**Background**
A start-up runs emergency flights for ambulance services. When a caller reports a cardiac arrest, a defibrillator should reach the spot before the ambulance. It needs a multirotor drone that flies there, drops a defibrillator by parachute and returns. The first units go straight to crews, who will service them at the station.

**Goals**
- Rated payload 10 kg. The standard drop pack weighs 2.4 kg; allow 3 kg for daily work.
- Fly for 10 minutes with 3 kg.
- With 3 kg on board, hold height long enough to land if any one motor stops.
- Keep hold of the load if power fails, and report whether it is held or gone.
- Let crews change batteries without tools, and a motor without soldering.
- Have a hand switch on the airframe that stops all rotors whatever the autopilot does.

**Constraints**
- Ready to fly, it fits a bay 1.45 m square and 650 mm high.
- Take-off mass stays under 25 kg with the full payload, the limit of its operating class.
- The drop pack is given: a bag 248 x 208 x 138 mm, hung from a steel ring of 25 mm bore and 5 mm wire, with a static line for the parachute. It hangs at least 100 mm off the ground.
- Covers stay on at 120 km/h of airspeed.
- Ten drones a year. Aim for €8,000 each in parts and labour, without the drop pack, and no more than €2,000 of tooling in all.
- The maker is a small airframe workshop. Local suppliers offer composites, welding, casting, machining, sheet work, moulding, printing, extrusions, woodwork and circuit boards.

---

## What the flight asks

1. **Weights.** Until the first drone is weighed I take 13.3 kg empty. That makes 16.3 kg (160 N) with 3 kg on board and 23.3 kg (229 N) with 10 kg. For landing I take the whole 229 N on one foot.

## Eight rotors in a 1.45 m bay

2. **Four coaxial pairs.** Four single rotors are simplest, but with one stopped the drone can't stay level without spinning. Eight 432 mm rotors in a flat regular ring need at least 1,475 mm across, even when they just touch. Four pairs on an 850 mm square need 850 + 432 = 1,282 mm. The price is that a pair gives only about 1.5 times one rotor's thrust.
3. **Motors.** I estimate 43 N from one 17 x 6 inch propeller at 1 N m. The motor is rated at 0.9 N m and peaks at 1.25 N m, which gives 54 N alone, about 80 N a pair and 320 N in all. With 3 kg a corner carries 40 N, so each motor hovers on 40 / 1.5 / 43 = 0.62 N m. If one stops, its partner needs 40 / 43 = 0.93 N m, just over its rating: enough to land, not to carry on.

## A frame that can be riveted

4. **Ladder, not a cross.** Diagonal arms need a heavy hub exactly where the load must hang. Two side tubes and two cross tubes leave a bay in the middle. Carbon would be lighter, but the price aim favours sawn aluminium tube, 25 x 1.5 mm, with riveted sheet gussets.
5. **Bending.** A pair's 80 N acts 303 mm from the cross tube: 24 N m. Through two rivet holes the side tube's section modulus is 505 mm³, so it sees 48 MPa, or up to 144 MPa at a hole's edge. 6061-T6 yields at about 240 MPa.
6. **One clamp size.** Motors, deck, legs, switch and whip aerial all use the same split-clamp outline: 38 plain halves and 16 tapped ones. Dowels in six of the tapped halves set the thrust axes and the deck's place.
7. **Legs at the junctions.** There the landing load enters at the gussets, not at the tubes' free ends. Each leg sits between two sheet plates 34 mm apart. A spacer above its end takes the thrust.

## Holding 10 kg without power

8. **A pin through the ring.** A servo arm holding the ring itself at 8 mm would carry 98 N x 8 mm = 0.78 N m all the time, above its 0.7 N m rating. Instead a 5 mm stainless pin carries the load in double shear: 98 N / 38.6 mm² = 2.5 MPa. Its bending stress is 98 N x 13 mm / 4 / 12 mm³ = 27 MPa, and it yields at about 240 MPa. The servo only moves it. Friction of 0.45 at the ring and 0.15 in the bushes makes 59 N at first, and about 75 N once the pin's nose has left the first bush. I allow 80 N, and the servo gives 85 N.
9. **It stays shut.** Shut, the 8 mm crank stands at dead centre, so the pin can't drive the servo. Its 170 degree swing draws the pin 15.9 mm. Two inductive sensors see the pin's head, shut and open. The link between crank and pin is acetal, so they don't see that. A shut pin doesn't prove a load, so a 2 mm infrared beam crosses the fork's pocket where the ring's wire hangs. The ring can shift 0.8 mm sideways, and 1 + 0.8 = 1.8 mm is less than half the wire, 2.5 mm, so the beam stays dark. It runs 7.7 mm from the pin's axis, which leaves 7.7 - 2.5 - 1 = 4.2 mm between them. A third inductive sensor, with 1.5 mm of range, could miss the ring, which may stand 2 mm from its face.

## 472 A through a small deck

10. **Four packs.** Four 22.2 V, 8 Ah packs hold 710 Wh. Eighty per cent of that at 3.3 kW lasts 10.3 minutes. Two more packs would add 1.9 kg and take the full-load mass to 25.2 kg, over the limit.
11. **Covered bus.** The controllers limit each motor to 59 A: 472 A in all and 118 A a pack if they share evenly, under its 125 A fuse. Their sharing must be measured, because 6% more passes the fuse's rating. Two U-shaped copper bars share this out under the deck, inside a printed cover. The controllers hang under aluminium cooling plates, with their fins in the air.
12. **Motor leads.** They run along the cross tubes and then inside the side tubes. A printed liner covers the rivets' tails, and a bush covers each sawn end. The leads end in slim bullets that pass through both, so a motor changes without solder.

## Signals, switch and hood

13. **Deck.** The lower deck is 3 mm phenolic laminate and the centre plate 2 mm, because neither may conduct near the bus and the circuit board. An aluminium mast lifts the compass 64 mm above the centre plate.
14. **Stop switch.** The motors' pulses pass through a buffer on our own board. The switch blocks it in two ways, without the autopilot.
15. **Canopy.** One ASA shell covers deck and flight packs from above. Four thumb screws hold it to tabs on the cooling plates. I estimate 76 N of lift at 120 km/h, with 48 N on each front screw.

## Making ten a year with one forming tool

- Tubes and legs: sawn, drilled in jigs where they have holes, painted. Camera can: sawn and drilled, left bare.
- Gussets, leg plates, battery trays, cooling plates, camera bracket, can lid: laser-cut 5052, folded where needed, at an inner radius of one thickness.
- Flat plates for motors, release, switch and aerials: laser-cut 6061, anodised.
- Clamp halves and release fork: milled 6061. Leg spacers, propeller washers and mast: turned 6061. Release pin: turned and milled stainless. Link: milled acetal.
- Decks: routed. Bus bars: laser-cut copper, tinned. Foam pads and rubber pack guards: laser-cut.
- Release board: four-layer FR4, etched and fitted by the circuit-board supplier.
- Liners, bushes, bus cover, yellow tray, aerial block: printed PA12. Canopy shoes: printed ASA.
- Canopy: vacuum-formed. Its leaning walls release from the only forming tool in the drone.
- Bought: motors, balanced propellers, controllers, packs, avionics, servo, connectors, feet, fasteners and the drop pack.

## Assembly and service

1. Rivet tubes, gussets and inner leg plates in a flat jig.
2. Clamp in the legs, rivet on the outer plates and bolt through.
3. Once all rivets are set, fit liners, grommets and end bushes.
4. Build the motor units on the bench, draw their leads through and clamp them on.
5. Solder the bus, cover it and set the deck on its dowels. Add the yellow tray, battery trays and release.
6. Fit the cooling plates with controllers, then the centre plate with avionics. Add switch, camera and aerial; connect and tie the leads.
7. Fit propellers, packs and canopy. Hang the load and tie its static line into a new break tie.

To change a motor, cut the ties, pull its bullets from below the deck and unclamp the pair.

## Check against the brief

- **Payload 10 kg:** to be tested. Hover takes 0.89 N m of the rated 0.9, and full thrust is 1.4 times the weight. That suits only a short lift in still air; wind calls for stronger motors, so this stays open. If a motor stops, its partner's 54 N can't carry the corner's 57 N. The opposite pair must then ease off with it, say to 50 N each, and the other two pairs lift 229 / 2 - 50 = 65 N each, of their 80. Whether that lands the drone is to be tested.
- **10 minutes with 3 kg:** to be tested; 10.3 calculated, in hover alone. If wind takes the 3% to spare, it needs larger packs.
- **One motor out with 3 kg:** to be tested; 54 N against 40 N calculated.
- **Load held without power:** met, by the dead centre; the load pulls only across the pin, at 27 of its 240 MPa.
- **Held or gone reported:** to be tested. The two sensors report the pin, shut or open, and the beam reports the ring itself: dark with the pin shut is held, light is gone. Dark with the pin open is neither: the ring is stuck or the beam fouled. By the sums above the hanging ring always covers the beam and the pin never does. But a jolt can lift the ring 2.5 mm. The beam then runs 12.9 mm from the ring's middle and the wire begins at 12.5 mm, so 12.5 - (12.9 - 1) = 0.6 mm of the beam lies bare. So only light that lasts may count as gone; how long is to be worked out. Before any drone goes to crews, a test must show that it tells ring from pin, in bright sun, in rain and in a hard landing too. The flight controller must see light before each load is hung, so a dirty or dead beam shows on the ground.
- **Batteries without tools:** met; thumb screws, straps and plugs.
- **Motor without soldering:** met, with spare motors whose leads already have their bullets.
- **Stop switch:** to be tested; each controller must stop when its pulses end. The lever is 95 mm from a lower propeller's circle, so it must move.
- **Bay:** met; 1,282 mm square and 560 mm high.
- **Under 25 kg:** to be tested by weighing; 23.3 kg estimated.
- **Ground clearance:** met; 154 mm.
- **Cover at 120 km/h:** to be tested.
- **Price and tooling:** not costed; both aims need quotes, jigs included. Stock tube, one clamp outline, laser-cut sheet, printing and a single forming tool serve them.

Weak spots still open:
- The servo has little margin at 10 kg, so it needs a higher rating.
- If the ring's beam fails or is fouled in flight, a lost load goes on reading as held while the pin is shut, and a dropped one never reads as gone. The fork needs a second beam, which isn't in the model yet.
- The motor leads may warm by some 70 K in a full-load flight, an estimate to be tested; if the liners soften, they need a plastic that stands more heat, because thicker cores wouldn't fit through them.
- There is no main contactor, so the plugs isolate the packs; the buyer hasn't agreed to that yet.
- The motors are open and the deck is open below, so I claim no rain rating. The buyer must say what rain it will meet.

design.py (build123d, millimetres) builds the pieces and their assembly, and ends with product, the parts list, where each made piece names the folder of its shop programs. Its other words: bodies: what moves as one, the first standing still; joins: how the copies of a body hold; joints: a tree, each at 0 in the pose drawn; after: joints that move first; holds_by: the pair that keeps a setting, or hand, or load; loops: pins that close a linkage; followers: pushed along until they touch; cables: drawn only; order: each copy with the way it comes from, and how far; show: about six seconds of the product at work; comes_out: pulls right out; carries: the load of its use; yearly: how many are made in a year; spec: the ratings, loads, sizes and flows of such a product; drives: what moves each axis; tools: tool points with their payload; balances: it walks, flies, swims or balances. Part 1 of 4:

FILE: design.py
import functools
import math

from build123d import *


# x runs along the cross tubes, +y is the nose. Heights below count from the plane of the tubes' axes.
FRAME_Z = 410
ARM = 425  # motor axes from the centre, both ways
CROSS_Y = 122
TUBE_D = 25
TUBE_WALL = 1.5
TUBE_R = TUBE_D / 2
SIDE_L = 2 * ARM + 70
CROSS_L = 2 * ARM - TUBE_D - 1  # the gussets set the width, whatever the saw leaves
LEAD_HOLE, LEAD_HOLE_Y = 18, 92  # the phase leads enter the side tubes between the gussets
CORE_D, CORE_PITCH = 3.5, 3.6  # 14 AWG silicone wire
SLEEVE_D, LOOM_D = 4, 13.5  # each motor core wears a glass-braid sleeve; along the cross tube the six of a corner lie in one split wrap
LINER_Z, LINER_FUNNEL, LINER_WALL, LINER_PLAY = (-16, 104), 12, 1, 0.3  # it covers the rivets' tails in a side tube; z counts from the grommet
LINER_FLAT, LINER_SIDE, LINER_WINDOW = 6.3, 6, 3.8  # from the axis: its top and bottom, its outboard side, the edge of its window
LINER_ROW = LINER_FLAT - LINER_WALL - SLEEVE_D / 2  # the cores lie in it in three rows, this far apart
LINER_NEST = math.sqrt(SLEEVE_D**2 - LINER_ROW**2)  # the middle row lies this far inboard of the others
MOUTH_L, MOUTH_WALL, MOUTH_PLAY, MOUTH_TONGUE = 10, 1, 0.2, (1.2, 6)  # the bush in each end of a side tube; thickness and reach of its tongue
MOUTH_TIE, SMALL_TIE_W, LEAD_LOOP = 3.2, 2.5, (17, 30)  # beyond the tube's end: the tie, and the corner of the leads' loop, with its height
SHEET, PLATE, LAMINATE = 1.5, 2.5, 2
M3_CLEAR, RIVET_HOLE = 3.4, 3.3  # for M3 screws and 3.2 blind rivets; each rivet hole is drilled through once more in the frame jig
RIVET_TAIL = 4.5  # behind the stack, as set
LEAD_GROMMET, CAN_GROMMET = (14, 23, 2), (4, 9, 1.5)  # bore, flange, its thickness
FLANGE = 6  # straight height of a stiffening flange

# Gussets: x inboard from the side tube's axis, y along it
GUSSET = [(-10, -80), (107, -11), (107, 11), (-10, 80)]
GUSSET_FOLDS = [(GUSSET[0], GUSSET[1], 90), (GUSSET[2], GUSSET[3], 90)]
SIDE_RIVETS, CROSS_RIVETS = (-58, -20, 20, 58), (27, 60, 92)
GUSSET_RIVETS = [(0, y) for y in SIDE_RIVETS] + [(x, 0) for x in CROSS_RIVETS]
GUSSET_WINDOW, GUSSET_EYE = (24, 25, 22), (58, 22, 12)  # x, y, diameter
TAB_RIVET, TAB_W, MID_TAB_W, TAB_L = (CROSS_RIVETS[0], 43), 16, 30, 13  # the inner leg plate's three tabs

# Split clamp, one size for every place
CLAMP_W, CLAMP_H, CLAMP_T, CLAMP_BOLT = 42, 17, 8, 17
CLAMP_GAP, CLAMP_LEAD_IN, CLAMP_CORNER = 1, 0.6, 1
CLAMP_THREAD = 7.5  # the upper halves of pods and deck are tapped from both ends
DOWEL_D, DOWEL_SEAT, DOWEL_L, DOWEL_PROUD, DOWEL_HOLE = 3, 2.98, 6, 2, 3.1  # ISO 2338 m6, pressed into a reamed seat; it clocks pods, deck and mast

# Legs: u fore and aft from the cross tube, v down the leaning plates
SPLAY, RAKE = 12, 19
LEG_L, LEG_CLAMPS = 325, (108, 168)
FOOT_D, FOOT_H, FOOT_EDGE = 28, 13, 12
FOOT_STEM, FOOT_SQUEEZE = 15, 0.25
BRACKET_END, BRACKET_HALF = 178, 26
BRACKET_TOP = (55, -9)
BRACKET_RIVETS = (-40, 0, 40)
BRACKET_WINDOWS = [(12, 64, 34), (45, 130, 22)]
LEG_SPACER, LEG_SPACER_D, LEG_SPACER_EDGE = (38, 40), 10, 0.4
SIN_S, COS_S = math.sin(math.radians(SPLAY)), math.cos(math.radians(SPLAY))
SIN_R, COS_R = math.sin(math.radians(RAKE)), math.cos(math.radians(RAKE))
LEG_IN, INNER_IN = CLAMP_H - TUBE_R, 2 * CLAMP_H - TUBE_R  # inboard of the side tube's axis
LEG_COS = COS_S * COS_R
LEG_END = (FRAME_Z - LEG_IN * SIN_S - FOOT_EDGE - (FOOT_D / 2 - FOOT_EDGE) * math.sqrt(1 - LEG_COS**2)) / LEG_COS + FOOT_EDGE - FOOT_H
INNER_TOP = (TUBE_R + 3 * SHEET - (INNER_IN + 2 * SHEET) * SIN_S) / COS_S
TAB_ROOT = (INNER_IN + 2 * SHEET) * COS_S - INNER_TOP * SIN_S


def on_leg(along, across=0):
    return (along * SIN_R + across * COS_R, along * COS_R - across * SIN_R)


def between(a, b, share):
    return tuple(p + (q - p) * share for p, q in zip(a, b))


LEG_STOP = on_leg(LEG_END - LEG_L - LEG_SPACER_D / 2)  # a second spacer takes the leg's thrust on landing
LEG_BOLTS = [on_leg(s, side * CLAMP_BOLT) for s in LEG_CLAMPS for side in (-1, 1)] + [LEG_SPACER, LEG_STOP]
BRACKET_FOOT = [on_leg(BRACKET_END, BRACKET_HALF), on_leg(BRACKET_END, -BRACKET_HALF)]
INNER_HALF = TAB_RIVET[1] + TAB_W / 2
INNER = [(-INNER_HALF, INNER_TOP), (INNER_HALF, INNER_TOP), *BRACKET_FOOT]
INNER_TABS = [((u - w / 2, INNER_TOP), (u + w / 2, INNER_TOP), 90 - SPLAY) for u, w in ((-TAB_RIVET[1], TAB_W), (0, MID_TAB_W), (TAB_RIVET[1], TAB_W))]
INNER_FLANGES = [(between(INNER[1], INNER[2], 0.15), INNER[2], 90), (INNER[3], between(INNER[0], INNER[3], 0.15), 90)]

# Motor pods
POD_W, POD_L, POD_CLAMP, POD_OPENING = 48, 70, 30, 12
MOTOR_Z = CLAMP_H + PLATE
MOTOR_D, MOTOR_H, MOTOR_SEAT, MOTOR_TIP, SHAFT_D = 46, 43, 45, 74, 6
BELL_CAP, BELL_VENT = 5, (17.5, 28, 6)  # depth of the cap; radius, angle and width of its six slots
MOTOR_BASE, MOTOR_PCD, MOTOR_NECK = 7, 25, 17
STATOR_D, STACK, STACK_Z, TEETH, POLES, AIR_GAP, BELL_WALL = 39, 26, 11, 12, 14, 0.5, 1.9
MAGNET_GAP, MAGNET_BED = 1.8, 0.3  # between two magnets, and the adhesive left in it
SHAFT_COLLAR = (8, 1.5)  # the propeller's nut draws the bell against it, so the bearings stay free of its force
BEARING_D, BEARING_W, BEARING_Z = 13, 5, (2, 31)  # size 686
DRIVE_PIN, DRIVE_PIN_D, DRIVE_HOLE = 8, 3, 3.2  # two pins in the motor's seat carry the torque
MOTOR_SCREWS = [(MOTOR_PCD / 2, 0), (0, MOTOR_PCD / 2), (-MOTOR_PCD / 2, 0), (0, -MOTOR_PCD / 2)]
HUB_W, HUB_H, HUB_BORE = 30, 13, SHAFT_D + 0.1
WASHER_D, WASHER_TOP, WASHER_H, WASHER_RIM, WASHER_BORE = 20, 12, 4, 1, SHAFT_D + 0.2
# Blade of 17 x 6 inch: radius, width, rise from trailing to leading edge, edge thickness, crown
BLADE = [(12, 26, 0, HUB_H, 0), (24, 23.5, 3.2, 7.9, 1.3), (38, 27.5, 7.2, 3.4, 2.7), (54, 35, 8.8, 1.7, 3.2), (72, 38, 9, 1.4, 3.3), (96, 37, 8.3, 1.3, 3.1),
         (124, 33, 6.4, 1.3, 2.7), (154, 28, 4.4, 1.3, 2.2), (186, 21, 2.7, 1.3, 1.6), (216, 13, 1.5, 1.3, 1)]
BLADE_BACK, BLADE_STEP = [(0.45, 0.8), (0.9, 1.8)], 12
CORNERS = {"rear left": (-1, -1), "rear right": (1, -1), "front right": (1, 1), "front left": (-1, 1)}
BLADE_ANGLES = {"rear left": (-22, -2), "rear right": (-16, -19), "front right": (-11, -14), "front left": (2, -2)}

# Deck
DECK_CLAMPS = (72, 173)
DECK_BOLTS = (CROSS_Y - CLAMP_BOLT, CROSS_Y + CLAMP_BOLT)
DECK_X, DECK_Y, CENTRE_X = 180, 145, 78
DECK_T = 3  # it carries the bus, and the push of a plug
DECK_TOP = CLAMP_H + DECK_T
DECK_NOTCH, DECK_WINDOWS = (120, 45), [(0, 45, 116, 38), (0, -55, 116, 58), (-144, 0, 44, 144), (144, 0, 44, 144)]
DECK_DOWELS = [(-DECK_CLAMPS[0], -CROSS_Y), (DECK_CLAMPS[0], CROSS_Y)]
CENTRE_GAP, COOLER_GAP = 12, 20
CENTRE_TOP, COOLER_Z = DECK_TOP + CENTRE_GAP + LAMINATE, DECK_TOP + COOLER_GAP
STUD_L, STUD_DEPTH = 8, 8  # of the male-female standoffs
COOLER_X, COOLER_BAY = (113, 190), (140, 78, 112)  # the inner edge is cut back to this x, between these y
COOLER_POSTS = [(119, -132), (119, 132), (174, 0), (174, 88)]
WIRE_SLOT = (46, -74, 48, 12)
ESC_X, ESC_YS, ESC_SCREW = 106, (-52, -19, 19, 52), 150
ESC, ESC_THREAD = (84, 28, 12), 5.5
ESC_SNOUT, BULLET_PITCH, BULLET = (9, 26, 10), 8, (6.5, 12)  # the motor's contacts open downward, beside the deck's edge; diameter and length of a bullet's grip
PHASE_POLES = {"Phase plug": (4, True), "Phase socket": (4, False), "Wide phase plug": (5, True)}  # size and sex key the three cores
PHASE_X, PHASE_Z = ESC_X + ESC[0] - ESC_SNOUT[0] / 2, COOLER_Z - ESC[2] - ESC_SNOUT[2]
ESC_FINS, ESC_FIN, ESC_FIN_PITCH, ESC_FIN_X = 9, (1.2, 20), 4, 38  # they hang through the deck, in the air under it
# Power bus: two nested U of copper under the deck, shut in by a cover
BUS_X, BUS_Y, BUS_END, BAR_W, BAR_BRIDGE, BAR_GAP = 96, 84.5, -90, 14, 11, 3  # BUS_X and BUS_Y: the middle of the gap; the ends bear on the deck behind the rear sockets
COVER_WALL, COVER_PLAY, COVER_H, COVER_LEDGE, COVER_EAR = 1.6, 0.4, 8, 3, (10, 3)
PACK_SOCKET_Y, EAR_REACH, EAR_FRONT = 76, 22.5, 66  # a screw on either side of each pack socket; the front inner one stands behind the bridge
COVER_SCREWS = [(a * (BUS_X + side * EAR_REACH), y) for a in (-1, 1) for side, ys in ((-1, (-PACK_SOCKET_Y, 0, EAR_FRONT)), (1, (-PACK_SOCKET_Y, PACK_SOCKET_Y))) for y in ys]
# Connectors: socket's case, height of the plug, pitch and diameter of the contacts' ends, their length
QS8, XT60 = ((34, 16, 20), 24, 16, 8, 5.5), ((16, 8, 14), 10, 7.2, 4.3, 4.5)
PLUG_NOSE, PLUG_TIGHT, CUP_PLAY, SOCKET_PLAY = 8, 0.04, 0.2, 1.4
PACK_SOCKETS = [(a * BUS_X, b * PACK_SOCKET_Y) for a in (-1, 1) for b in (-1, 1)]
LEAD_SOCKETS, FEED_SOCKET = [(a * BUS_X, y) for a in (-1, 1) for y in ESC_YS], (BUS_X, 0)
BUS_SOCKETS = [(QS8, PACK_SOCKETS), (XT60, [*LEAD_SOCKETS, FEED_SOCKET])]
DECK_WIRE_HOLE, DECK_TIE, LEAD_LANE = 5, (173, 76), (PHASE_X - CORE_PITCH / 2, 94, -9.5)  # the phase leads pass under the deck's edge at this x, y and z
PAD = (24, 40, 2)
AVIONICS = {"Flight controller": (-47, 17, 46, 54, 15), "Inertial unit": (-5, 30, 33, 45, 17), "Receiver": (-5, -64, 42, 54, 16), "Telemetry radio": (48, 96, 28, 48, 12)}
RADIO_JACK, RADIO_SOCKET = 7, (-7, 10)  # across its rear end: the SMA jack, and the place and width of the camera's socket
MAST_Y, MAST_D, MAST_H = 105, 8, 64
MAST_FOOT, MAST_FOOT_H, MAST_EDGE, MAST_THREAD = 20, 4, 0.5, 7
MAST_DOWEL, MAST_FLAT, MAST_FLAT_L = 6.5, 3, 9  # dowel and flat give the compass its heading
PUCK_D, PUCK_H, PUCK_SOCKET, PUCK_DOME, PUCK_SEAM = 54, 11, 8, 64, 0.8
BOARD_AT, BOARD, BOARD_HOLES, BOARD_HOLE, BOARD_GAP = (49, -12), (54, 100, 1.6), (23, 46), 3.2, 10
# Pin 1 and pitch along x of each plug on the board
BOARD_PLUGS = {"J1": (-15.5, -43, 3.96), "J2": (0, -45, -2.54), "J3": (6.5, -44.5, 2.5), "J5": (-8, 44.5, 2.5),
               "J6": (20, 6, 2.5), "J7": (15.5, 36, 3.96), "J8": (-22, 36, 2.5), "J9": (2, 15, 2.54)}
ARMING_PLUG = (22.3, -33.5)  # the middle pin of J4, which lies along y

# Batteries
TRAY_W, TRAY_Y, TRAY_LIP = 114, (84, 202), 6
CARRIER_BOLT, CLINCH_HOLE = (DECK_CLAMPS[0], 91), 4.2  # the release plate hangs from an M3 clinch nut in each tray
TRAY_X = sum(DECK_CLAMPS) / 2
TRAY_FOLDS = [((TRAY_W / 2, TRAY_Y[1]), (-TRAY_W / 2, TRAY_Y[1]), 90)]
TRAY_Z = -CLAMP_H - SHEET
VELCRO = (96, 49, 2)
PACK, PACK_Y = (142, 49, 63), 173
GUARD, GUARD_AT = (54, 20, 3), (40, 35)  # rubber between a pack and the edges of the plates, either side of the strap
STRAP_W, STRAP_T, STRAP_SLOT = 20, 1.2, (24, 3)
BUCKLE = (24, 32, 3)
YELLOW_W, YELLOW_X, YELLOW_Y, YELLOW_Z, YELLOW_T, YELLOW_CORNER = 72, 24, (-150, -107), -55, 3, 6  # y: the shelf's edge, and the wall in front of the rear tube
YELLOW_LUG, YELLOW_SCREWS, YELLOW_STRAP = -87, (24, -93), -123  # the lug is under the deck
SMALL_PACK, SMALL_PACK_Y, YELLOW_WINDOW, YELLOW_WINDOW_Z = (28, 58, 15), -137, (20, 12), -28  # the pack's plug passes through the wall

# Release
CARRIER_X, CARRIER_Y, CARRIER_T, CARRIER_WAIST = 80, 99, 3, (98, 50)
CARRIER_WINDOWS = [(0, -56, 96, 56), (0, 56, 96, 56), (-52, 0, 40, 36)]
CARRIER_Z = TRAY_Z - CARRIER_T
LINE_EYE, LINE_EYE_D, BREAK_TIE = (-57, 60), 5, (2, 8)  # the parachute's break tie: its cord, and how far its loop hangs
RING_BORE, RING_WIRE = 25, 5
PIN_D, PIN_PLAY, PIN_NOSE, PIN_DROP = 5, 0.04, -9.5, 20.5
PIN_TAPER = (0.8, 2)  # lead-in of the nose
PIN_HEAD_X, PIN_HEAD_D, PIN_HEAD_L, PIN_FLAT = 26, 12, 19, 5  # the head stops short of the fork
CLEVIS_W, CLEVIS_L, CLEVIS_PIN, PIVOT_D = 5, 15, 10.5, 4  # the cheeks run on past the clevis pin, so that its head stays clear of the second sensor
PIVOT_L, PIVOT_HEAD, PIVOT_GRIP, PIVOT_GROOVE, CLIP_T = 12, (6, 1), 10.2, 3.2, 0.6  # the clevis pin, grooved for a DIN 6799 clip
FORK_X, FORK_W, FORK_NOSE, FORK_LEAD_IN = (-13, 22), 44, (8, 20), 0.4  # it narrows from x = 8 to a width of 20
POCKET_R, POCKET_W, POCKET_ROUND, POCKET_FLARE, POCKET_DROP = 18, 7, 3, 1.5, 8  # a ring pushed home has its middle 8 under the pin
FORK_H = PIN_DROP + POCKET_DROP
FORK_SCREWS, FORK_THREAD = [(-8, -16), (-8, 16), (14, -8), (14, 8)], 9
BUSH_D, BUSH_L, BUSH_X = 7, 5, (-9, 4, 16.5)  # wrapped PTFE bushes 5 x 7 x 5, pressed into an H7 bore by stepped mandrels
CRANK_R, CRANK_SWING, LINK_L, LINK_W, LINK_T, LINK_EYE = 8, 170, 36, 9, 4.8, 4.1  # shut, the crank stands at its dead centre
PIVOT_X = PIN_HEAD_X + CLEVIS_PIN
CRANK_PIN_X = PIVOT_X + LINK_L
STROKE = CRANK_R * (1 - math.cos(math.radians(CRANK_SWING))) + LINK_L - math.sqrt(LINK_L**2 - (CRANK_R * math.sin(math.radians(CRANK_SWING))) ** 2)
SERVO_AT = (CRANK_PIN_X + CRANK_R, 0)
SERVO, SERVO_AXIS, SERVO_UP, SERVO_EARS, SERVO_HOLES = (20, 40.4, 36.7), 10.1, 10, 54.5, (10, 49.5)  # standard servo case
SERVO_MID = SERVO[1] / 2 - SERVO_AXIS
SERVO_SCREWS = [(a * SERVO_HOLES[0] / 2, SERVO_MID + b * SERVO_HOLES[1] / 2) for a in (-1, 1) for b in (-1, 1)]
SPLINE_D, SPLINE_THREAD, HORN_TOP, HORN_H, HORN_WEB = 5.9, 6, PIN_DROP - CLEVIS_W / 2, 6, 2.6
PIN_Z = CARRIER_Z - PIN_DROP
SENSOR_L, SENSOR_GAP, SENSOR_HOLE, SENSOR_NUT, SENSOR_COVERED = 25, 0.5, 5.3, 2.5, 1.5  # M5 x 0.5 barrels over the pin's head; the gap is set with their nuts
SENSOR_X = (PIN_HEAD_X + SENSOR_COVERED, round(PIN_HEAD_X + PIN_HEAD_L + STROKE) - SENSOR_COVERED)  # shut, open
BEAM_AT, BEAM_D, BEAM_HEAD = (7, 17.2), 2, (3, 8)  # the light beam that the hanging ring's wire darkens: y and depth in the fork; diameter and length of its two heads

# Drop load
BAG, BAG_TOP, BAG_EDGE = (248, 208, 138), -118, 32
BAG_FALL = FRAME_Z + BAG_TOP - BAG[2]
AED = (227, 188, 72)
CHUTE_D, CHUTE_L, CHUTE_AT = 62, 210, (-68, 102)

# Switch plate and camera, on the rear cross tube
PANEL_X, PANEL_CLAMP, PANEL_W, PANEL_Z, PANEL_WINDOW = 235, 24, 60, (-68, 23), 24
LAMP_AT, LAMP, SWITCH_AT = (-15, -51), (28, 28, 9), (14, -49)
SWITCH_HOLE, SWITCH_KEY = 12.2, (1.8, 0.85)  # for a toggle switch's M12 bush and its keyway
SWITCH_CASE, SWITCH_OUTLET, SWITCH_LEAD_D = (19, 29, 28), (7, 6), 4.5  # its terminals are potted, with a sheathed lead
SWITCH_LANE, SWITCH_TIES, TIE_HOLE, TIE_SPAN = -78, (215, 77), 4, 8  # the lead runs at this y, tied at these x under the camera bracket and on the release plate
SWITCH_PIVOT, SWITCH_TILT = 7.8, 13
SHELF_Z, SHELF_X, SHELF_Y, SHELF_WALL, SHELF_EAR = -45, (-69, 69), 98, (-34, 32), 12
SHELF_ROOT = -CROSS_Y + CLAMP_H + 2 * SHEET
SHELF = [(SHELF_WALL[0], SHELF_ROOT), (SHELF_X[1], SHELF_ROOT), (SHELF_X[1], SHELF_Y), (SHELF_X[0], SHELF_Y), (SHELF_X[0], -80)]
SHELF_FOLDS = [(SHELF[0], SHELF[1], 90)]
SHELF_WINDOWS, SHELF_WINDOW_D = [(x, y) for x in (-44, 44) for y in (-68, -30, 30, 72)], 18
HANGER_AT, HANGER_L = (DECK_CLAMPS[1], CARRIER_BOLT[1]), round(TRAY_Z - SHELF_Z - SHEET)  # a standoff under a battery tray carries the bracket's free end
CAN_D, CAN_H, CAN_POSTS = 64, 70, 26.5
CAN_LEAD_Z, CAN_LEAD_D, CAMERA, CAMERA_SCREW, LENS_D = 22, 6, (32, 32, 34), 12.5, 14

# Aerials
AERIAL_X, AERIAL_BLOCK, AERIAL_DROP, AERIAL_SCREW = 8, (54, 22, 6), 30, 14
AERIAL_COVER, AERIAL_BACK, AERIAL_COVER_SCREW = (38, 30), 9, (13, -24)
AERIAL_ROOT, AERIAL_YAW, AERIAL_PITCH, AERIAL_D, AERIAL_L = (22, -9), 15, 20, 3, 70
AERIAL_FLOOR, AERIAL_LEAD_HOLE, AERIAL_WINDOW = -2.5, 2.2, (8, 5)  # each lead leaves by its socket's floor, and comes back through a window
WHIP_AT, WHIP_D, WHIP_L, WHIP_HOLE = (22, -12), 9, 66, 6.5  # SMA bulkhead
WHIP_THREAD, WHIP_NUT, WHIP_MATED = 9, 1.8, 5.5
TIE_X = 308

# Canopy
CANOPY_W, CANOPY_L, CANOPY_H, CANOPY_Z = 400, 490, 135, TUBE_R + 2
CANOPY_SIDE, CANOPY_END, CANOPY_CORNER, CANOPY_EDGE = 3, 14, 30, 24  # lean of the walls; radii
CANOPY_ARCH, CANOPY_SWEEP = 900, 2500  # radii of the roof, across and along
CANOPY_WALL = 1.2  # as drawn from 2 mm sheet
# Four thumb screws draw the side walls and their shoes against tabs that are folded down from the cooling plates, parallel to the walls
CATCH_Y, CATCH_W, CATCH_L, CATCH_AT, CATCH_HOLE, M4_CLEAR = 80, 24, 15, 8, 5.4, 4.5
CATCH_FOLDS = [((COOLER_X[1], s * CATCH_Y - CATCH_W / 2), (COOLER_X[1], s * CATCH_Y + CATCH_W / 2), 90 - CANOPY_SIDE) for s in (-1, 1)]
THUMB_D, THUMB_PITCH, THUMB_L, THUMB_HEAD, THUMB_KNURL, THUMB_TURNS = 4, 0.7, 12, (16, 3.5), 46, 20
SHOE_W, SHOE_X, SHOE_H, SHOE_T, SHOE_LIP, SHOE_LEAD_IN, SHOE_PLAY = 31, 180, 24, 7, 22, 2.5, 0.2  # the thin wall gives by the play as its screw comes tight

UP = (Align.CENTER, Align.CENTER, Align.MIN)
DOWN = (Align.CENTER, Align.CENTER, Align.MAX)
QUARTERS = [(a, b) for a in (-1, 1) for b in (-1, 1)]
FLIP = Rot(180, 0, 0)


# Sheet metal: every bend has an inner radius of one thickness, and the base lies to the left of a-b
def flange_plane(a, b, angle):
    """The outer face of a flange: origin at the middle of its root, y away from the bend, z into the sheet."""
    along, up, turn = (Vector(b) - Vector(a)).normalized(), Vector(0, 0, 1), math.radians(angle)
    out = along.cross(up)
    root = (Vector(a) + Vector(b)) / 2 + (out * math.sin(turn) + up * (1 - math.cos(turn))) * 2 * SHEET
    return Plane(root, x_dir=-along, z_dir=up * math.cos(turn) - out * math.sin(turn))


def flange(a, b, angle, height, taper=0):
    along, width = (Vector(b) - Vector(a)).normalized(), math.dist(a, b)
    with BuildPart() as fold:
        with BuildSketch(flange_plane(a, b, angle)):
            Polygon((-width / 2, 0), (width / 2, 0), (width / 2 - taper, height), (taper - width / 2, height), align=None)
        extrude(amount=SHEET)
        with BuildSketch(Plane((Vector(a) + Vector(b)) / 2 + Vector(0, 0, SHEET / 2), x_dir=along, z_dir=along.cross(Vector(0, 0, 1)))):
            Rectangle(width, SHEET)
        revolve(axis=Axis((*a, 2 * SHEET), -along), revolution_arc=angle)
    return fold.part


def make_tube(length, diameter=TUBE_D):
    with BuildPart() as tube:
        with BuildSketch():
            Circle(diameter / 2)
            Circle(diameter / 2 - TUBE_WALL, mode=Mode.SUBTRACT)
        extrude(amount=length)
    return tube.part


def radial(z, degrees, radius=TUBE_R):
    """A place on a tube's skin, and the way out of it."""
    way = Vector(math.cos(math.radians(degrees)), math.sin(math.radians(degrees)), 0)
    return way * radius + Vector(0, 0, z), way


# Holes in the tubes, along z: place, way out, diameter. +x is outboard on a side tube, +y is up.
SIDE_HOLES = [(*radial(SIDE_L / 2 + s * CROSS_Y + y, turn), RIVET_HOLE) for s in (-1, 1) for turn, row in ((90, SIDE_RIVETS), (-90, SIDE_RIVETS), (SPLAY, BRACKET_RIVETS)) for y in row]
SIDE_HOLES += [(*radial(SIDE_L / 2 + s * LEAD_HOLE_Y, 180), LEAD_HOLE) for s in (-1, 1)]
SIDE_HOLES += [(*radial(SIDE_L / 2 + s * (ARM - POD_CLAMP), 90), DOWEL_HOLE) for s in (-1, 1)]
CROSS_HOLES = [(*radial(CROSS_L / 2 + s * (ARM - x), turn), RIVET_HOLE) for s in (-1, 1) for turn in (90, -90) for x in CROSS_RIVETS]
CROSS_HOLES += [(*radial(CROSS_L / 2 + x, 90), DOWEL_HOLE) for x, y in DECK_DOWELS]
CAN_HOLES = [(*radial(CAN_LEAD_Z, 180, CAN_D / 2), CAN_LEAD_D)]


def drilled_tube(length, holes, diameter=TUBE_D):
    with BuildPart() as tube:
        add(make_tube(length, diameter))
        for size in {d for _, _, d in holes}:
            with Locations(*[Plane(at, z_dir=way) for at, way, d in holes if d == size]):
                Hole(size / 2, TUBE_R / 2)
    return tube.part


def make_side_tube():
    """Its ends stay open: the motors' sleeved leads come out of them, through a bush."""
    return drilled_tube(SIDE_L, SIDE_HOLES)


def liner_body(wall=0):
    """The liner's outside, or with a wall the room in it: round, with three flats that run out toward the pod."""
    (start, end), r = LINER_Z, TUBE_R - TUBE_WALL - LINER_PLAY
    with BuildPart() as body:
        with Locations((0, 0, start)):
            Cylinder(r - wall, end - start, align=UP)
        for plane, side, flat in ((Plane.YZ, 1, LINER_FLAT), (Plane.YZ, -1, LINER_FLAT), (Plane.XZ, -1, LINER_SIDE)):
            with BuildSketch(plane):
                corners = [(flat, start), (TUBE_R, start), (TUBE_R, end - 1), (r + 0.1, end - 1), (flat, end - LINER_FUNNEL)]
                Polygon(*[(side * (u - wall), z) for u, z in corners][::side], align=None)
            extrude(amount=TUBE_R, both=True, mode=Mode.SUBTRACT)
    return body.part


def make_lead_liner():
    """Slides in past the rivets' tails, which keep it from turning. The grommet enters its window, at +x, and holds it there."""
    with BuildPart() as liner:
        add(liner_body())
        add(liner_body(LINER_WALL), mode=Mode.SUBTRACT)
        with Locations((LINER_WINDOW, 0, 0)):
            Box(TUBE_R, TUBE_D, LEAD_GROMMET[1] + 2 * LINER_PLAY, align=(Align.MIN, Align.CENTER, Align.CENTER), mode=Mode.SUBTRACT)
    return liner.part


def make_end_bush():
    """Covers the sawn edge, which is z = 0, and leaves the tube open. The leads of the two motors are tied to the two faces of its tongue."""
    outer, (thick, reach) = TUBE_R - TUBE_WALL - MOUTH_PLAY, MOUTH_TONGUE
    bore = outer - MOUTH_WALL
    with BuildPart() as bush:
        with BuildSketch(Plane.XZ) as profile:
            Polygon((bore, -MOUTH_L), (outer - 0.3, -MOUTH_L), (outer, 1 - MOUTH_L), (outer, 0), (TUBE_R, 0), (TUBE_R, MOUTH_WALL), (bore, MOUTH_WALL), align=None)
            fillet(profile.vertices().sort_by_distance((bore, MOUTH_WALL))[0], MOUTH_WALL)
        revolve(axis=Axis.Z)
        with BuildSketch(Plane.XZ):
            with Locations((0, -MOUTH_L / 4)):
                Rectangle(bore + outer, MOUTH_L / 2)
            with Locations((0, reach / 2 - 1)):
                RectangleRounded(3 * SLEEVE_D, reach + 2, 1)
        extrude(amount=thick / 2, both=True)
    return bush.part


def make_cross_tube():
    return drilled_tube(CROSS_L, CROSS_HOLES)


def make_leg():
    return make_tube(LEG_L)


def make_upper_gusset():
    with BuildPart() as gusset:
        with BuildSketch():
            Polygon(*GUSSET, align=None)
            with Locations(*GUSSET_RIVETS):
                Circle(RIVET_HOLE / 2, mode=Mode.SUBTRACT)
            x, y, d = GUSSET_WINDOW
            with Locations((x, -y), (x, y)):
                Circle(d / 2, mode=Mode.SUBTRACT)
        extrude(amount=SHEET)
        for fold in GUSSET_FOLDS:
            add(flange(*fold, FLANGE))
    return gusset.part


def make_lower_gusset():
    with BuildPart() as gusset:
        add(make_upper_gusset())
        for x, y, d in (GUSSET_EYE, (*TAB_RIVET, RIVET_HOLE)):
            with Locations((x, -y, SHEET), (x, y, SHEET)):
                Hole(d / 2, SHEET)
    return gusset.part


def bracket_holes():
    with BuildSketch() as holes:
        with Locations(*LEG_BOLTS):
            Circle(M3_CLEAR / 2)
        for u, v, d in BRACKET_WINDOWS:
            with Locations((u, v)):
                Circle(d / 2)
    return holes.sketch


def make_outer_leg_plate():
    half, top = BRACKET_TOP
    with BuildPart() as plate:
        with BuildSketch() as outline:
            Polygon((-half, top), (half, top), *BRACKET_FOOT, align=None)
            fillet(outline.vertices(), 4)
            add(bracket_holes(), mode=Mode.SUBTRACT)
            with Locations(*[(u, 0) for u in BRACKET_RIVETS]):
                Circle(RIVET_HOLE / 2, mode=Mode.SUBTRACT)
        extrude(amount=SHEET)
    return plate.part


def make_inner_leg_plate():
    with BuildPart() as plate:
        with BuildSketch():
            Polygon(*INNER, align=None)
            add(bracket_holes(), mode=Mode.SUBTRACT)
            for (_, a, _), (b, _, _) in zip(INNER_TABS, INNER_TABS[1:]):
                with Locations(between(a, b, 0.5)):
                    Rectangle(b[0] - a[0], 2 * SHEET, mode=Mode.SUBTRACT)  # relief between the tabs
        extrude(amount=SHEET)
        for fold in INNER_FLANGES:
            add(flange(*fold, FLANGE))
        for fold in INNER_TABS:
            add(flange(*fold, TAB_L))
            with Locations(flange_plane(*fold) * Pos(0, TAB_RIVET[0] - TAB_ROOT, SHEET)):
                Hole(RIVET_HOLE / 2, SHEET)
    return plate.part


def make_mirrored_leg_plate():
    with BuildPart() as plate:
        add(make_inner_leg_plate())
        mirror(about=Plane.YZ, mode=Mode.REPLACE)
    return plate.part


def make_leg_spacer():
    with BuildPart() as spacer:
        Cylinder(LEG_SPACER_D / 2, 2 * CLAMP_H, align=UP)
        chamfer(spacer.edges().filter_by(GeomType.CIRCLE), LEG_SPACER_EDGE)
        Hole(M3_CLEAR / 2)
    return spacer.part


def clamp_blank():
    """The tube runs along z; the bolts run along y and draw the gap shut."""
    with BuildPart() as clamp:
        with BuildSketch() as outline:
            with Locations((0, (CLAMP_H + CLAMP_GAP / 2) / 2)):
                RectangleRounded(CLAMP_W, CLAMP_H - CLAMP_GAP / 2, CLAMP_CORNER)
            Circle(TUBE_R, mode=Mode.SUBTRACT)
            fillet(outline.vertices().sort_by_distance((0, 0, 0))[:2], CLAMP_LEAD_IN)
        extrude(amount=CLAMP_T / 2, both=True)
    return clamp.part


def make_clamp_half():
    with BuildPart() as clamp:
        add(clamp_blank())
        with Locations(*[Location((s * CLAMP_BOLT, CLAMP_H, 0), (-90, 0, 0)) for s in (-1, 1)]):
            Hole(M3_CLEAR / 2)
    return clamp.part


def make_tapped_clamp_half():
    """Screwed to its plate on the bench. The dowel in its crown enters the tube."""
    with BuildPart() as clamp:
        add(clamp_blank())
        for y, turn in ((CLAMP_H, -90), (CLAMP_GAP / 2, 90)):
            with Locations(*[Location((s * CLAMP_BOLT, y, 0), (turn, 0, 0)) for s in (-1, 1)]):
                Hole(1.25)
                Hole(1.5, CLAMP_THREAD)
        with Locations(Location((0, CLAMP_H, 0), (-90, 0, 0))):
            Hole(DOWEL_SEAT / 2)
    return clamp.part


def make_motor_plate():
    with BuildPart() as plate:
        with BuildSketch():
            RectangleRounded(POD_W, POD_L, 4)
            Circle(POD_OPENING / 2, mode=Mode.SUBTRACT)
            with Locations(*MOTOR_SCREWS, *[(a * CLAMP_BOLT, b * POD_CLAMP) for a, b in QUARTERS]):
                Circle(M3_CLEAR / 2, mode=Mode.SUBTRACT)
        extrude(amount=PLATE)
    return plate.part


def blade_row(radius):
    """The blade's sizes at any radius, on smooth curves through the rows."""
    rows = [BLADE[0], *BLADE, BLADE[-1]]
    k = max(i for i in range(1, len(BLADE)) if rows[i][0] <= radius)
    before, a, b, after = rows[k - 1:k + 3]
    span = b[0] - a[0]
    t = (radius - a[0]) / span
    return [(1 + 2 * t) * (1 - t) ** 2 * q + t * t * (3 - 2 * t) * r + span * t * (1 - t) * ((1 - t) * (r - p) / (b[0] - before[0]) - t * (s - q) / (after[0] - a[0])) for p, q, r, s in zip(before, a, b, after)]


def blade_section(radius, width, rise, edge, crown):
    """Flat underneath, and crowned toward the round leading edge, which is the higher one. The trailing edge is thin."""
    foil = min(1, max(0, crown / edge))
    low = [Vector(radius, s * width / 2, HUB_H / 2 - crown / 4 + s * rise / 2 - edge / 2) for s in (-1, 1)]
    nose = (low[1] - low[0]).normalized() * edge * foil
    low[1] -= nose * 0.75
    high = [low[0] + Vector(0, 0, edge * (1 - 0.65 * foil)), low[1] + Vector(0, 0, edge)]
    back = [high[0] + (high[1] - high[0]) * share + Vector(0, 0, crown * lift) for share, lift in BLADE_BACK]
    brow = (high[1] - back[1]).normalized() * nose.length / 2
    front = [high[1] + brow - Vector(0, 0, edge * (1 - foil) / 3), low[1] + nose + Vector(0, 0, edge * (1 - foil) / 3)]
    return Wire([Edge.make_line(low[1], low[0]), Edge.make_line(low[0], high[0]), Edge.make_bezier(high[0], *back, high[1]), Edge.make_bezier(high[1], *front, low[1])])


def blade_body():
    return Solid.make_loft([blade_section(*blade_row(radius)) for radius in range(BLADE[0][0], BLADE[-1][0] + 1, BLADE_STEP)])


@functools.cache
def make_upper_propeller():
    """A catalogue propeller, sold balanced. It turns anticlockwise, seen from above."""
    root, neck = BLADE[0][0], BLADE[0][1] / 2
    with BuildPart() as propeller:
        with BuildSketch():
            with BuildLine():
                for s in (-1, 1):
                    ThreePointArc((-root, s * neck), (0, s * HUB_W / 2), (root, s * neck))
                    Line((s * root, -neck), (s * root, neck))
            make_face()
        extrude(amount=HUB_H)
        with PolarLocations(0, 2):
            add(blade_body())
        Hole(HUB_BORE / 2)
        with Locations((-DRIVE_PIN, 0), (DRIVE_PIN, 0)):
            Hole(DRIVE_HOLE / 2)
    return propeller.part


def make_lower_propeller():
    with BuildPart() as propeller:
        add(make_upper_propeller())
        mirror(about=Plane.XZ, mode=Mode.REPLACE)
    return propeller.part


def make_propeller_washer():
    with BuildPart() as washer:
        with BuildSketch(Plane.XZ):
            bore = WASHER_BORE / 2
            Polygon((bore, 0), (WASHER_D / 2, 0), (WASHER_D / 2, WASHER_RIM), (WASHER_TOP / 2, WASHER_H), (bore, WASHER_H), align=None)
        revolve(axis=Axis.Z)
    return washer.part


YELLOW_BOLTS = [(YELLOW_X + s * YELLOW_SCREWS[0], YELLOW_SCREWS[1]) for s in (-1, 1)]


def make_lower_deck():
    with BuildPart() as deck:
        with BuildSketch() as outline:
            Rectangle(2 * DECK_X, 2 * DECK_Y)
            with Locations((0, -DECK_Y), (0, DECK_Y)):
                Rectangle(DECK_NOTCH[0], 2 * DECK_NOTCH[1], mode=Mode.SUBTRACT)
            fillet(outline.vertices(), 4)
            for x, y, w, h in DECK_WINDOWS:
                with Locations((x, y)):
                    RectangleRounded(w, h, 6, mode=Mode.SUBTRACT)
            with Locations(*[(a * x, b * y) for a, b in QUARTERS for x in DECK_CLAMPS for y in DECK_BOLTS], *[(a * x, y) for a in (-1, 1) for x, y in COOLER_POSTS], *COVER_SCREWS, *YELLOW_BOLTS):
                Circle(M3_CLEAR / 2, mode=Mode.SUBTRACT)
            with Locations(*[(a * DECK_TIE[0], b * DECK_TIE[1]) for a, b in QUARTERS]):
                Circle(DECK_WIRE_HOLE / 2, mode=Mode.SUBTRACT)
            for ((wide, thick, _), *_), spots in BUS_SOCKETS:
                with Locations(*spots):
                    RectangleRounded(wide + SOCKET_PLAY, thick + SOCKET_PLAY, 3.2, mode=Mode.SUBTRACT)
        extrude(amount=DECK_T)
    return deck.part


BOARD_POSTS = [(BOARD_AT[0] + a * BOARD_HOLES[0], BOARD_AT[1] + b * BOARD_HOLES[1]) for a, b in QUARTERS]
AERIAL_SCREWS = [(AERIAL_X + s * AERIAL_SCREW, -DECK_Y + 7) for s in (-1, 1)]


def make_centre_plate():
    with BuildPart() as plate:
        with BuildSketch():
            RectangleRounded(2 * CENTRE_X, 2 * DECK_Y, 3)
            with Locations(*[(a * DECK_CLAMPS[0], b * y) for a, b in QUARTERS for y in DECK_BOLTS], *BOARD_POSTS, *AERIAL_SCREWS, (0, MAST_Y)):
                Circle(M3_CLEAR / 2, mode=Mode.SUBTRACT)
            with Locations((0, MAST_Y + MAST_DOWEL)):
                Circle(DOWEL_HOLE / 2, mode=Mode.SUBTRACT)
            with Locations(WIRE_SLOT[:2]):
                SlotOverall(*WIRE_SLOT[2:], mode=Mode.SUBTRACT)
        extrude(amount=LAMINATE)
    return plate.part


def make_cooling_plate():
    """The left one, lying on its upper face. The two tabs take the canopy's screws."""
    (inner, outer), (back, short, long) = COOLER_X, COOLER_BAY
    with BuildPart() as plate:
        with BuildSketch() as outline:
            half = [(back, short), (inner, long), (inner, DECK_Y), (outer, DECK_Y)]
            Polygon(*[(x, -y) for x, y in half], *half[::-1], align=None)
            fillet(outline.vertices(), 2)
            with Locations(*COOLER_POSTS, *[(DECK_CLAMPS[1], s * y) for s in (-1, 1) for y in DECK_BOLTS], *[(ESC_SCREW, y) for y in ESC_YS]):
                Circle(M3_CLEAR / 2, mode=Mode.SUBTRACT)
        extrude(amount=SHEET)
        for fold in CATCH_FOLDS:
            add(flange(*fold, CATCH_L))
            with Locations(flange_plane(*fold) * Pos(0, CATCH_AT, SHEET)):
                Hole(CATCH_HOLE / 2, SHEET)
    return plate.part


def make_mirrored_cooling_plate():
    with BuildPart() as plate:
        add(make_cooling_plate())
        mirror(about=Plane.XZ, mode=Mode.REPLACE)
    return plate.part


def u_outline(inner, outer, end=BUS_END):
    """A U that opens to the rear. inner, outer: how far its edges lie from the middle of the bars' gap, in the legs and in the bridge."""
    half = [(BUS_X + inner[0], BUS_Y + inner[1]), (BUS_X + inner[0], end), (BUS_X + outer[0], end), (BUS_X + outer[0], BUS_Y + outer[1])]
    with BuildSketch() as outline:
        Polygon(*half, *[(-x, y) for x, y in half[::-1]], align=None)
    return outline.sketch


def bus_bar(sign):
    """Plus is the inner bar. A pack's contact is soldered into a hole, and a controller's into a slot that opens on the gap."""
    near, far = (-sign * BAR_GAP / 2,) * 2, (-sign * (BAR_GAP / 2 + BAR_W), -sign * (BAR_GAP / 2 + BAR_BRIDGE))
    with BuildPart() as bar:
        with BuildSketch() as outline:
            add(u_outline(*sorted((near, far))))
            fillet(outline.vertices(), 1)
            with Locations(*[(math.copysign(BUS_X - sign * QS8[2] / 2, x), y) for x, y in PACK_SOCKETS]):
                Circle((QS8[3] + CUP_PLAY) / 2, mode=Mode.SUBTRACT)
            with Locations(*[(math.copysign(BUS_X - sign * XT60[2] / 4, x), y) for x, y in (*LEAD_SOCKETS, FEED_SOCKET)]):
                SlotCenterToCenter(XT60[2] / 2, XT60[3] + CUP_PLAY, mode=Mode.SUBTRACT)
        extrude(amount=SHEET)
    return bar.part


def make_plus_bar():
    return bus_bar(1)


def make_minus_bar():
    return bus_bar(-1)


def make_bus_cover():
    """A trough that lies against the deck at z = 0, with a rib between the two bars and a ledge under each."""
    room = [BAR_GAP / 2 + w + COVER_PLAY for w in (BAR_W, BAR_BRIDGE)]
    skin, end, rib = [r + COVER_WALL for r in room], BUS_END - COVER_PLAY, COVER_WALL / 2
    with BuildPart() as cover:
        with BuildSketch() as outline:
            add(u_outline([-r for r in skin], skin, end - COVER_WALL))
            fillet(outline.vertices(), 1.5)
        extrude(amount=-COVER_H)
        with BuildSketch():
            with Locations(*COVER_SCREWS):
                RectangleRounded(COVER_EAR[0] + 4, COVER_EAR[0], 3)
        extrude(amount=-COVER_EAR[1])
        for edges, depth in ((room, SHEET), ([r - COVER_LEDGE for r in room], COVER_H - COVER_WALL)):
            with BuildSketch():
                add(u_outline([-r for r in edges], edges, end))
                add(u_outline((-rib, -rib), (rib, rib), end), mode=Mode.SUBTRACT)
            extrude(amount=-depth, mode=Mode.SUBTRACT)
        with Locations(*COVER_SCREWS):
            Hole(M3_CLEAR / 2)
    return cover.part


def make_battery_tray():
    with BuildPart() as tray:
        with BuildSketch() as outline:
            with Locations((0, sum(TRAY_Y) / 2)):
                Rectangle(TRAY_W, TRAY_Y[1] - TRAY_Y[0])
            fillet(outline.vertices().group_by(Axis.Y)[0], 3)
            with Locations(*[(x - TRAY_X, y) for x in DECK_CLAMPS for y in DECK_BOLTS]):
                Circle(M3_CLEAR / 2, mode=Mode.SUBTRACT)
            with Locations(*[(s * (CARRIER_BOLT[0] - TRAY_X), CARRIER_BOLT[1]) for s in (-1, 1)]):
                Circle(CLINCH_HOLE / 2, mode=Mode.SUBTRACT)
            with Locations((0, PACK_Y - PACK[1] / 2 - STRAP_SLOT[1] / 2)):
                SlotOverall(*STRAP_SLOT, mode=Mode.SUBTRACT)
            with Locations((0, CROSS_Y)):
                RectangleRounded(76, 28, 6, mode=Mode.SUBTRACT)
        extrude(amount=SHEET)
        add(flange(*TRAY_FOLDS[0], TRAY_LIP, taper=4))
    return tray.part


def make_pack_guard():
    with BuildPart() as guard:
        with BuildSketch():
            RectangleRounded(*GUARD[:2], 3)
        extrude(amount=GUARD[2])
    return guard.part


def make_yellow_tray():
    """Its wall hangs from the deck in front of the rear tube."""
    (edge, wall), floor, t = YELLOW_Y, YELLOW_Z + YELLOW_T, YELLOW_T
    with BuildPart() as tray:
        with BuildSketch(Plane.YZ) as profile:
            Polygon((edge, YELLOW_Z), (wall + t, YELLOW_Z), (wall + t, CLAMP_H - t), (YELLOW_LUG, CLAMP_H - t), (YELLOW_LUG, CLAMP_H), (wall, CLAMP_H), (wall, floor), (edge, floor), align=None)
            fillet(profile.vertices().filter_by_position(Axis.X, wall - 1, wall + t + 1), 2.5)
        extrude(amount=YELLOW_W / 2, both=True)
        fillet(tray.edges().filter_by(Axis.Z).group_by(Axis.Y)[0], YELLOW_CORNER)
        with BuildSketch(Plane.XY.offset(YELLOW_Z)):
            with Locations(*[(s * (SMALL_PACK[0] + STRAP_SLOT[1]) / 2, YELLOW_STRAP) for s in (-1, 1)]):
                SlotOverall(*STRAP_SLOT, rotation=90)
        extrude(amount=t, mode=Mode.SUBTRACT)
        with BuildSketch(Plane.XZ.offset(-wall)):
            with Locations((0, YELLOW_WINDOW_Z)):
                RectangleRounded(*YELLOW_WINDOW, 3)
        extrude(amount=-t, mode=Mode.SUBTRACT)
        with Locations(*[(x - YELLOW_X, y, CLAMP_H) for x, y in YELLOW_BOLTS]):
            Hole(M3_CLEAR / 2, t)
    return tray.part


def make_release_plate():
    with BuildPart() as plate:
        with BuildSketch() as outline:
            wide, long = CARRIER_WAIST
            Polygon((-CARRIER_X, -CARRIER_Y), (CARRIER_X, -CARRIER_Y), (wide, -long), (wide, long), (CARRIER_X, CARRIER_Y), (-CARRIER_X, CARRIER_Y), align=None)
            fillet(outline.vertices(), 5)
            for x, y, w, h in CARRIER_WINDOWS:
                with Locations((x, y)):
                    RectangleRounded(w, h, 12, mode=Mode.SUBTRACT)
            with Locations(*FORK_SCREWS, *[(a * CARRIER_BOLT[0], b * CARRIER_BOLT[1]) for a, b in QUARTERS]):
                Circle(M3_CLEAR / 2, mode=Mode.SUBTRACT)
            with Locations(*[(x, 0) for x in SENSOR_X]):
                Circle(SENSOR_HOLE / 2, mode=Mode.SUBTRACT)
            with Locations(LINE_EYE):
                Circle(LINE_EYE_D / 2, mode=Mode.SUBTRACT)
            with Locations(*[(SWITCH_TIES[1], SWITCH_LANE + s * TIE_SPAN / 2) for s in (-1, 1)]):
                Circle(TIE_HOLE / 2, mode=Mode.SUBTRACT)
            with Locations(SERVO_AT):
                with Locations((0, SERVO_MID)):
                    Rectangle(SERVO[0] + 0.5, SERVO[1] + 0.5, mode=Mode.SUBTRACT)
                with Locations(*SERVO_SCREWS):
                    Circle(M3_CLEAR / 2, mode=Mode.SUBTRACT)
        extrude(amount=CARRIER_T)
    return plate.part


def make_release_fork():
    """Hangs from z = 0. The ring seats in a flared pocket of its own shape, with its eye round the pin's path. The pin runs in three bushes, and a light beam crosses the pocket beside it."""
    with BuildPart() as fork:
        with BuildSketch() as outline:
            half = [(FORK_X[1], FORK_NOSE[1] / 2), (FORK_NOSE[0], FORK_W / 2), (FORK_X[0], FORK_W / 2)]
            Polygon(*half, *[(x, -y) for x, y in half[::-1]], align=None)
            fillet(outline.vertices(), 2)
        extrude(amount=-FORK_H)
        with BuildSketch(Plane.XY.offset(-FORK_H)):
            RectangleRounded(POCKET_W, 2 * POCKET_R, POCKET_ROUND)
            split(bisect_by=Plane.XZ)
        revolve(axis=Axis((0, 0, -FORK_H), (1, 0, 0)), mode=Mode.SUBTRACT)
        with BuildSketch(Plane.XY.offset(-FORK_H)):
            RectangleRounded(POCKET_W + 2 * POCKET_FLARE, 2 * (POCKET_R + POCKET_FLARE), POCKET_ROUND + POCKET_FLARE)
        extrude(amount=POCKET_FLARE + 1, taper=45, mode=Mode.SUBTRACT)
        with Locations(*[Location((x, 0, -PIN_DROP), (0, turn, 0)) for x, turn in zip(FORK_X, (-90, 90))]):
            CounterSinkHole(BUSH_D / 2, BUSH_D / 2 + FORK_LEAD_IN, counter_sink_angle=90)
        with Locations(*[Location((x, BEAM_AT[0], -BEAM_AT[1]), (0, turn, 0)) for x, turn in zip(FORK_X, (-90, 90))]):
            Hole(BEAM_D / 2)
            Hole(BEAM_HEAD[0] / 2 + 0.1, BEAM_HEAD[1])
        with Locations(*FORK_SCREWS):
            Hole(1.5, FORK_THREAD)
            Hole(1.25, FORK_THREAD + 2)
    return fork.part


PIN_L = PIN_HEAD_X - PIN_NOSE


def make_release_pin():
    """The head stands on z = 0 and the shank points down. The link pulls on the axis, in a clevis between two flats."""
    r, head = (PIN_D - PIN_PLAY) / 2, PIN_HEAD_D / 2
    with BuildPart() as pin:
        with BuildSketch(Plane.XZ):
            Polygon((0, -PIN_L), (r - PIN_TAPER[0], -PIN_L), (r, PIN_TAPER[1] - PIN_L), (r, 0), (head, 0), (head, PIN_HEAD_L), (0, PIN_HEAD_L), align=None)
        revolve(axis=Axis.Z)
        with Locations(*[(s * (PIN_FLAT + head), 0, 0) for s in (-1, 1)]):
            Box(PIN_HEAD_D, PIN_HEAD_D, PIN_HEAD_L, align=UP, mode=Mode.SUBTRACT)
        with Locations((0, 0, PIN_HEAD_L)):
            Box(CLEVIS_W, PIN_HEAD_D, CLEVIS_L, align=DOWN, mode=Mode.SUBTRACT)
        with Locations(Location((PIN_FLAT, 0, CLEVIS_PIN), (0, 90, 0))):
            Hole(PIVOT_D / 2)
    return pin.part

def make_release_link():
    with BuildPart() as link:
        with BuildSketch():
            SlotCenterToCenter(LINK_L, LINK_W)
            with Locations((-LINK_L / 2, 0), (LINK_L / 2, 0)):
                Circle(LINK_EYE / 2, mode=Mode.SUBTRACT)
        extrude(amount=LINK_T)
    return link.part


def make_switch_plate():
    with BuildPart() as plate:
        with BuildSketch():
            with Locations((0, sum(PANEL_Z) / 2)):
                RectangleRounded(PANEL_W, PANEL_Z[1] - PANEL_Z[0], 3)
            Circle(PANEL_WINDOW / 2, mode=Mode.SUBTRACT)
            with Locations(*[(a * PANEL_CLAMP, b * CLAMP_BOLT) for a, b in QUARTERS]):
                Circle(M3_CLEAR / 2, mode=Mode.SUBTRACT)
            with Locations(SWITCH_AT):
                Circle(SWITCH_HOLE / 2, mode=Mode.SUBTRACT)
                with Locations((0, SWITCH_HOLE / 2)):
                    Rectangle(SWITCH_KEY[0], 2 * SWITCH_KEY[1])
        extrude(amount=PLATE)
    return plate.part


CAN_SCREWS = [(CAN_POSTS * math.cos(math.radians(a)), CAN_POSTS * math.sin(math.radians(a))) for a in (0, 120, 240)]


def make_camera_bracket():
    wall, rise = flange_plane(*SHELF_FOLDS[0]), -SHELF_Z - 2 * SHEET
    ears = [wall.origin.X - s * PANEL_CLAMP for s in (-1, 1)]
    with BuildPart() as bracket:
        with BuildSketch() as outline:
            Polygon(*SHELF, align=None)
            fillet(outline.vertices().group_by(Axis.Y)[-1], 3)
            Circle(LENS_D / 2 + 0.5, mode=Mode.SUBTRACT)
            with Locations(*SHELF_WINDOWS):
                Circle(SHELF_WINDOW_D / 2, mode=Mode.SUBTRACT)
            with Locations(*[(SWITCH_TIES[0] - PANEL_X, SWITCH_LANE + s * TIE_SPAN / 2) for s in (-1, 1)]):
                Circle(TIE_HOLE / 2, mode=Mode.SUBTRACT)
            with Locations(*CAN_SCREWS, (0, -CAMERA_SCREW), (0, CAMERA_SCREW), (HANGER_AT[0] - PANEL_X, HANGER_AT[1])):
                Circle(M3_CLEAR / 2, mode=Mode.SUBTRACT)
        extrude(amount=SHEET)
        add(flange(*SHELF_FOLDS[0], SHELF_WALL[1]))
        with BuildSketch(wall):  # an ear behind each clamp
            with Locations(*[(x, rise) for x in ears]):
                SlotCenterToCenter(2 * CLAMP_BOLT, SHELF_EAR, rotation=90)
        extrude(amount=SHEET)
        with Locations(*[wall * Pos(x, rise + s * CLAMP_BOLT, SHEET) for x in ears for s in (-1, 1)]):
            Hole(M3_CLEAR / 2, SHEET)
    return bracket.part


def make_camera_can():
    return drilled_tube(CAN_H, CAN_HOLES, CAN_D)


def make_can_lid():
    with BuildPart() as lid:
        Cylinder(CAN_D / 2, SHEET, align=UP)
        with Locations(*CAN_SCREWS):
            Hole(M3_CLEAR / 2)
    return lid.part


def make_mast():
    with BuildPart() as mast:
        with BuildSketch(Plane.XZ):
            r, foot = MAST_D / 2, MAST_FOOT / 2
            Polygon((0, 0), (foot, 0), (foot, MAST_FOOT_H), (r, MAST_FOOT_H + foot - r), (r, MAST_H - MAST_EDGE), (r - MAST_EDGE, MAST_H), (0, MAST_H), align=None)
        revolve(axis=Axis.Z)
        with Locations(Rot(180, 0, 0)):
            Hole(1.5, MAST_THREAD)
            Hole(1.25, MAST_THREAD + 2)
        with Locations(Pos(0, MAST_DOWEL) * Rot(180, 0, 0)):
            Hole(DOWEL_SEAT / 2, DOWEL_L - DOWEL_PROUD + 0.5)
        with Locations((0, MAST_FLAT + r, MAST_H)):
            Box(MAST_D, MAST_D, MAST_FLAT_L, align=DOWN, mode=Mode.SUBTRACT)
    return mast.part


def aerial_place(side):
    """At the bottom of a socket in the aerial block, z along the aerial."""
    yaw, pitch = math.radians(AERIAL_YAW), math.radians(AERIAL_PITCH)
    way = Vector(side * math.sin(yaw), -math.cos(yaw) * math.cos(pitch), -math.cos(yaw) * math.sin(pitch))
    return Plane((side * AERIAL_ROOT[0], AERIAL_FLOOR, AERIAL_ROOT[1]), z_dir=way).location


def make_aerial_block():
    """Hooks over the rear edge of the centre plate, which is the x axis."""
    wide, deep, high = AERIAL_BLOCK
    with BuildPart() as block:
        with BuildSketch(Plane.YZ):
            Polygon((-AERIAL_BACK, -AERIAL_DROP), (-0.5, -AERIAL_DROP), (-0.5, 0), (deep - AERIAL_BACK, 0), (deep - AERIAL_BACK, high), (-AERIAL_BACK, high), align=None)
        extrude(amount=wide / 2, both=True)
        with Locations(*[(s * (wide + AERIAL_COVER[0]) / 2, 0, AERIAL_ROOT[1] - 8) for s in (-1, 1)]):
            Box(wide, 2 * deep, AERIAL_DROP, align=DOWN, mode=Mode.SUBTRACT)
        with Locations(*[(x - AERIAL_X, y + DECK_Y, high) for x, y in AERIAL_SCREWS]):
            Hole(M3_CLEAR / 2)
        with Locations(*[Location((s * AERIAL_COVER_SCREW[0], -AERIAL_BACK, AERIAL_COVER_SCREW[1]), (90, 0, 0)) for s in (-1, 1)]):
            Hole(M3_CLEAR / 2)
        with Locations(aerial_place(-1), aerial_place(1)):
            Cylinder(AERIAL_D / 2 + 0.1, deep, align=UP, mode=Mode.SUBTRACT)
            Cylinder(AERIAL_LEAD_HOLE / 2, -2 * AERIAL_FLOOR, align=DOWN, mode=Mode.SUBTRACT)
        with Locations((0, -AERIAL_BACK, AERIAL_ROOT[1] - 2)):  # window and channel for the aerial leads, under the cover
            Box(AERIAL_WINDOW[0], 2 * AERIAL_BACK, AERIAL_WINDOW[1], align=UP, mode=Mode.SUBTRACT)
            Box(AERIAL_WINDOW[0], 8, AERIAL_DROP, align=UP, mode=Mode.SUBTRACT)
    return block.part


def make_aerial_cover():
    with BuildPart() as cover:
        with BuildSketch():
            with Locations((0, AERIAL_COVER[1] / 2 - AERIAL_DROP)):
                RectangleRounded(*AERIAL_COVER, 2)
            with Locations(*[(s * AERIAL_COVER_SCREW[0], AERIAL_COVER_SCREW[1]) for s in (-1, 1)]):
                Circle(M3_CLEAR / 2, mode=Mode.SUBTRACT)
        extrude(amount=PLATE)
    return cover.part


def make_whip_plate():
    with BuildPart() as plate:
        with BuildSketch() as outline:
            Rectangle(CLAMP_W + 4, CLAMP_T + 4)
            with Locations((WHIP_AT[0], WHIP_AT[1] / 2)):
                Rectangle(14, 14 - WHIP_AT[1])
            fillet(outline.vertices(), 0.4)
            with Locations((-CLAMP_BOLT, 0), (CLAMP_BOLT, 0)):
                Circle(M3_CLEAR / 2, mode=Mode.SUBTRACT)
            with Locations(WHIP_AT):
                Circle(WHIP_HOLE / 2, mode=Mode.SUBTRACT)
        extrude(amount=PLATE)
    return plate.part


def make_foam_pad():
    with BuildPart() as pad:
        with BuildSketch():
            RectangleRounded(*PAD[:2], 2)
        extrude(amount=PAD[2])
    return pad.part


def make_release_board():
    with BuildPart() as board:
        with BuildSketch():
            Rectangle(*BOARD[:2])
            with Locations(*[(a * BOARD_HOLES[0], b * BOARD_HOLES[1]) for a, b in QUARTERS]):
                Circle(BOARD_HOLE / 2, mode=Mode.SUBTRACT)
        extrude(amount=BOARD[2])
    return board.part


@functools.cache
def canopy_body(wall=0, below=0):
    """The canopy's outside, or with a wall the room in it: leaning walls under a roof that is arched both ways."""
    side, end = math.radians(CANOPY_SIDE), math.radians(CANOPY_END)
    with BuildPart() as body:
        for plane, size, lean, mode in ((Plane.XZ, CANOPY_W, side, Mode.ADD), (Plane.YZ, CANOPY_L, end, Mode.INTERSECT)):
            with BuildSketch(plane):
                half = [(size / 2 - z * math.tan(lean) - wall / math.cos(lean), z) for z in (-below, CANOPY_H + 5)]
                Polygon(*half, *[(-x, z) for x, z in half[::-1]], align=None)
            extrude(amount=CANOPY_L, both=True, mode=mode)
        fillet(body.edges().filter_by(lambda edge: abs(edge.tangent_at().Z) > 0.5), CANOPY_CORNER - wall)
        hinge = Axis((0, 0, CANOPY_H - CANOPY_SWEEP), (1, 0, 0))
        with BuildSketch(Plane.XZ) as arch:
            with Locations((0, CANOPY_H - CANOPY_ARCH)):
                Circle(CANOPY_ARCH - wall)
        revolve(arch.sketch.face().rotate(hinge, -10), axis=hinge, revolution_arc=20, mode=Mode.INTERSECT)
        fillet(body.faces().sort_by(Axis.Z)[-1].outer_wire().edges(), CANOPY_EDGE - wall)
    return body.part


# The outer face of a tab at its hole, with z along the screw. Heights count from the top of the cooling plate.
CATCH_FACE = (FLIP * flange_plane((COOLER_X[1], -CATCH_W / 2), (COOLER_X[1], CATCH_W / 2), 90 - CANOPY_SIDE).location * Pos(0, CATCH_AT)) * FLIP
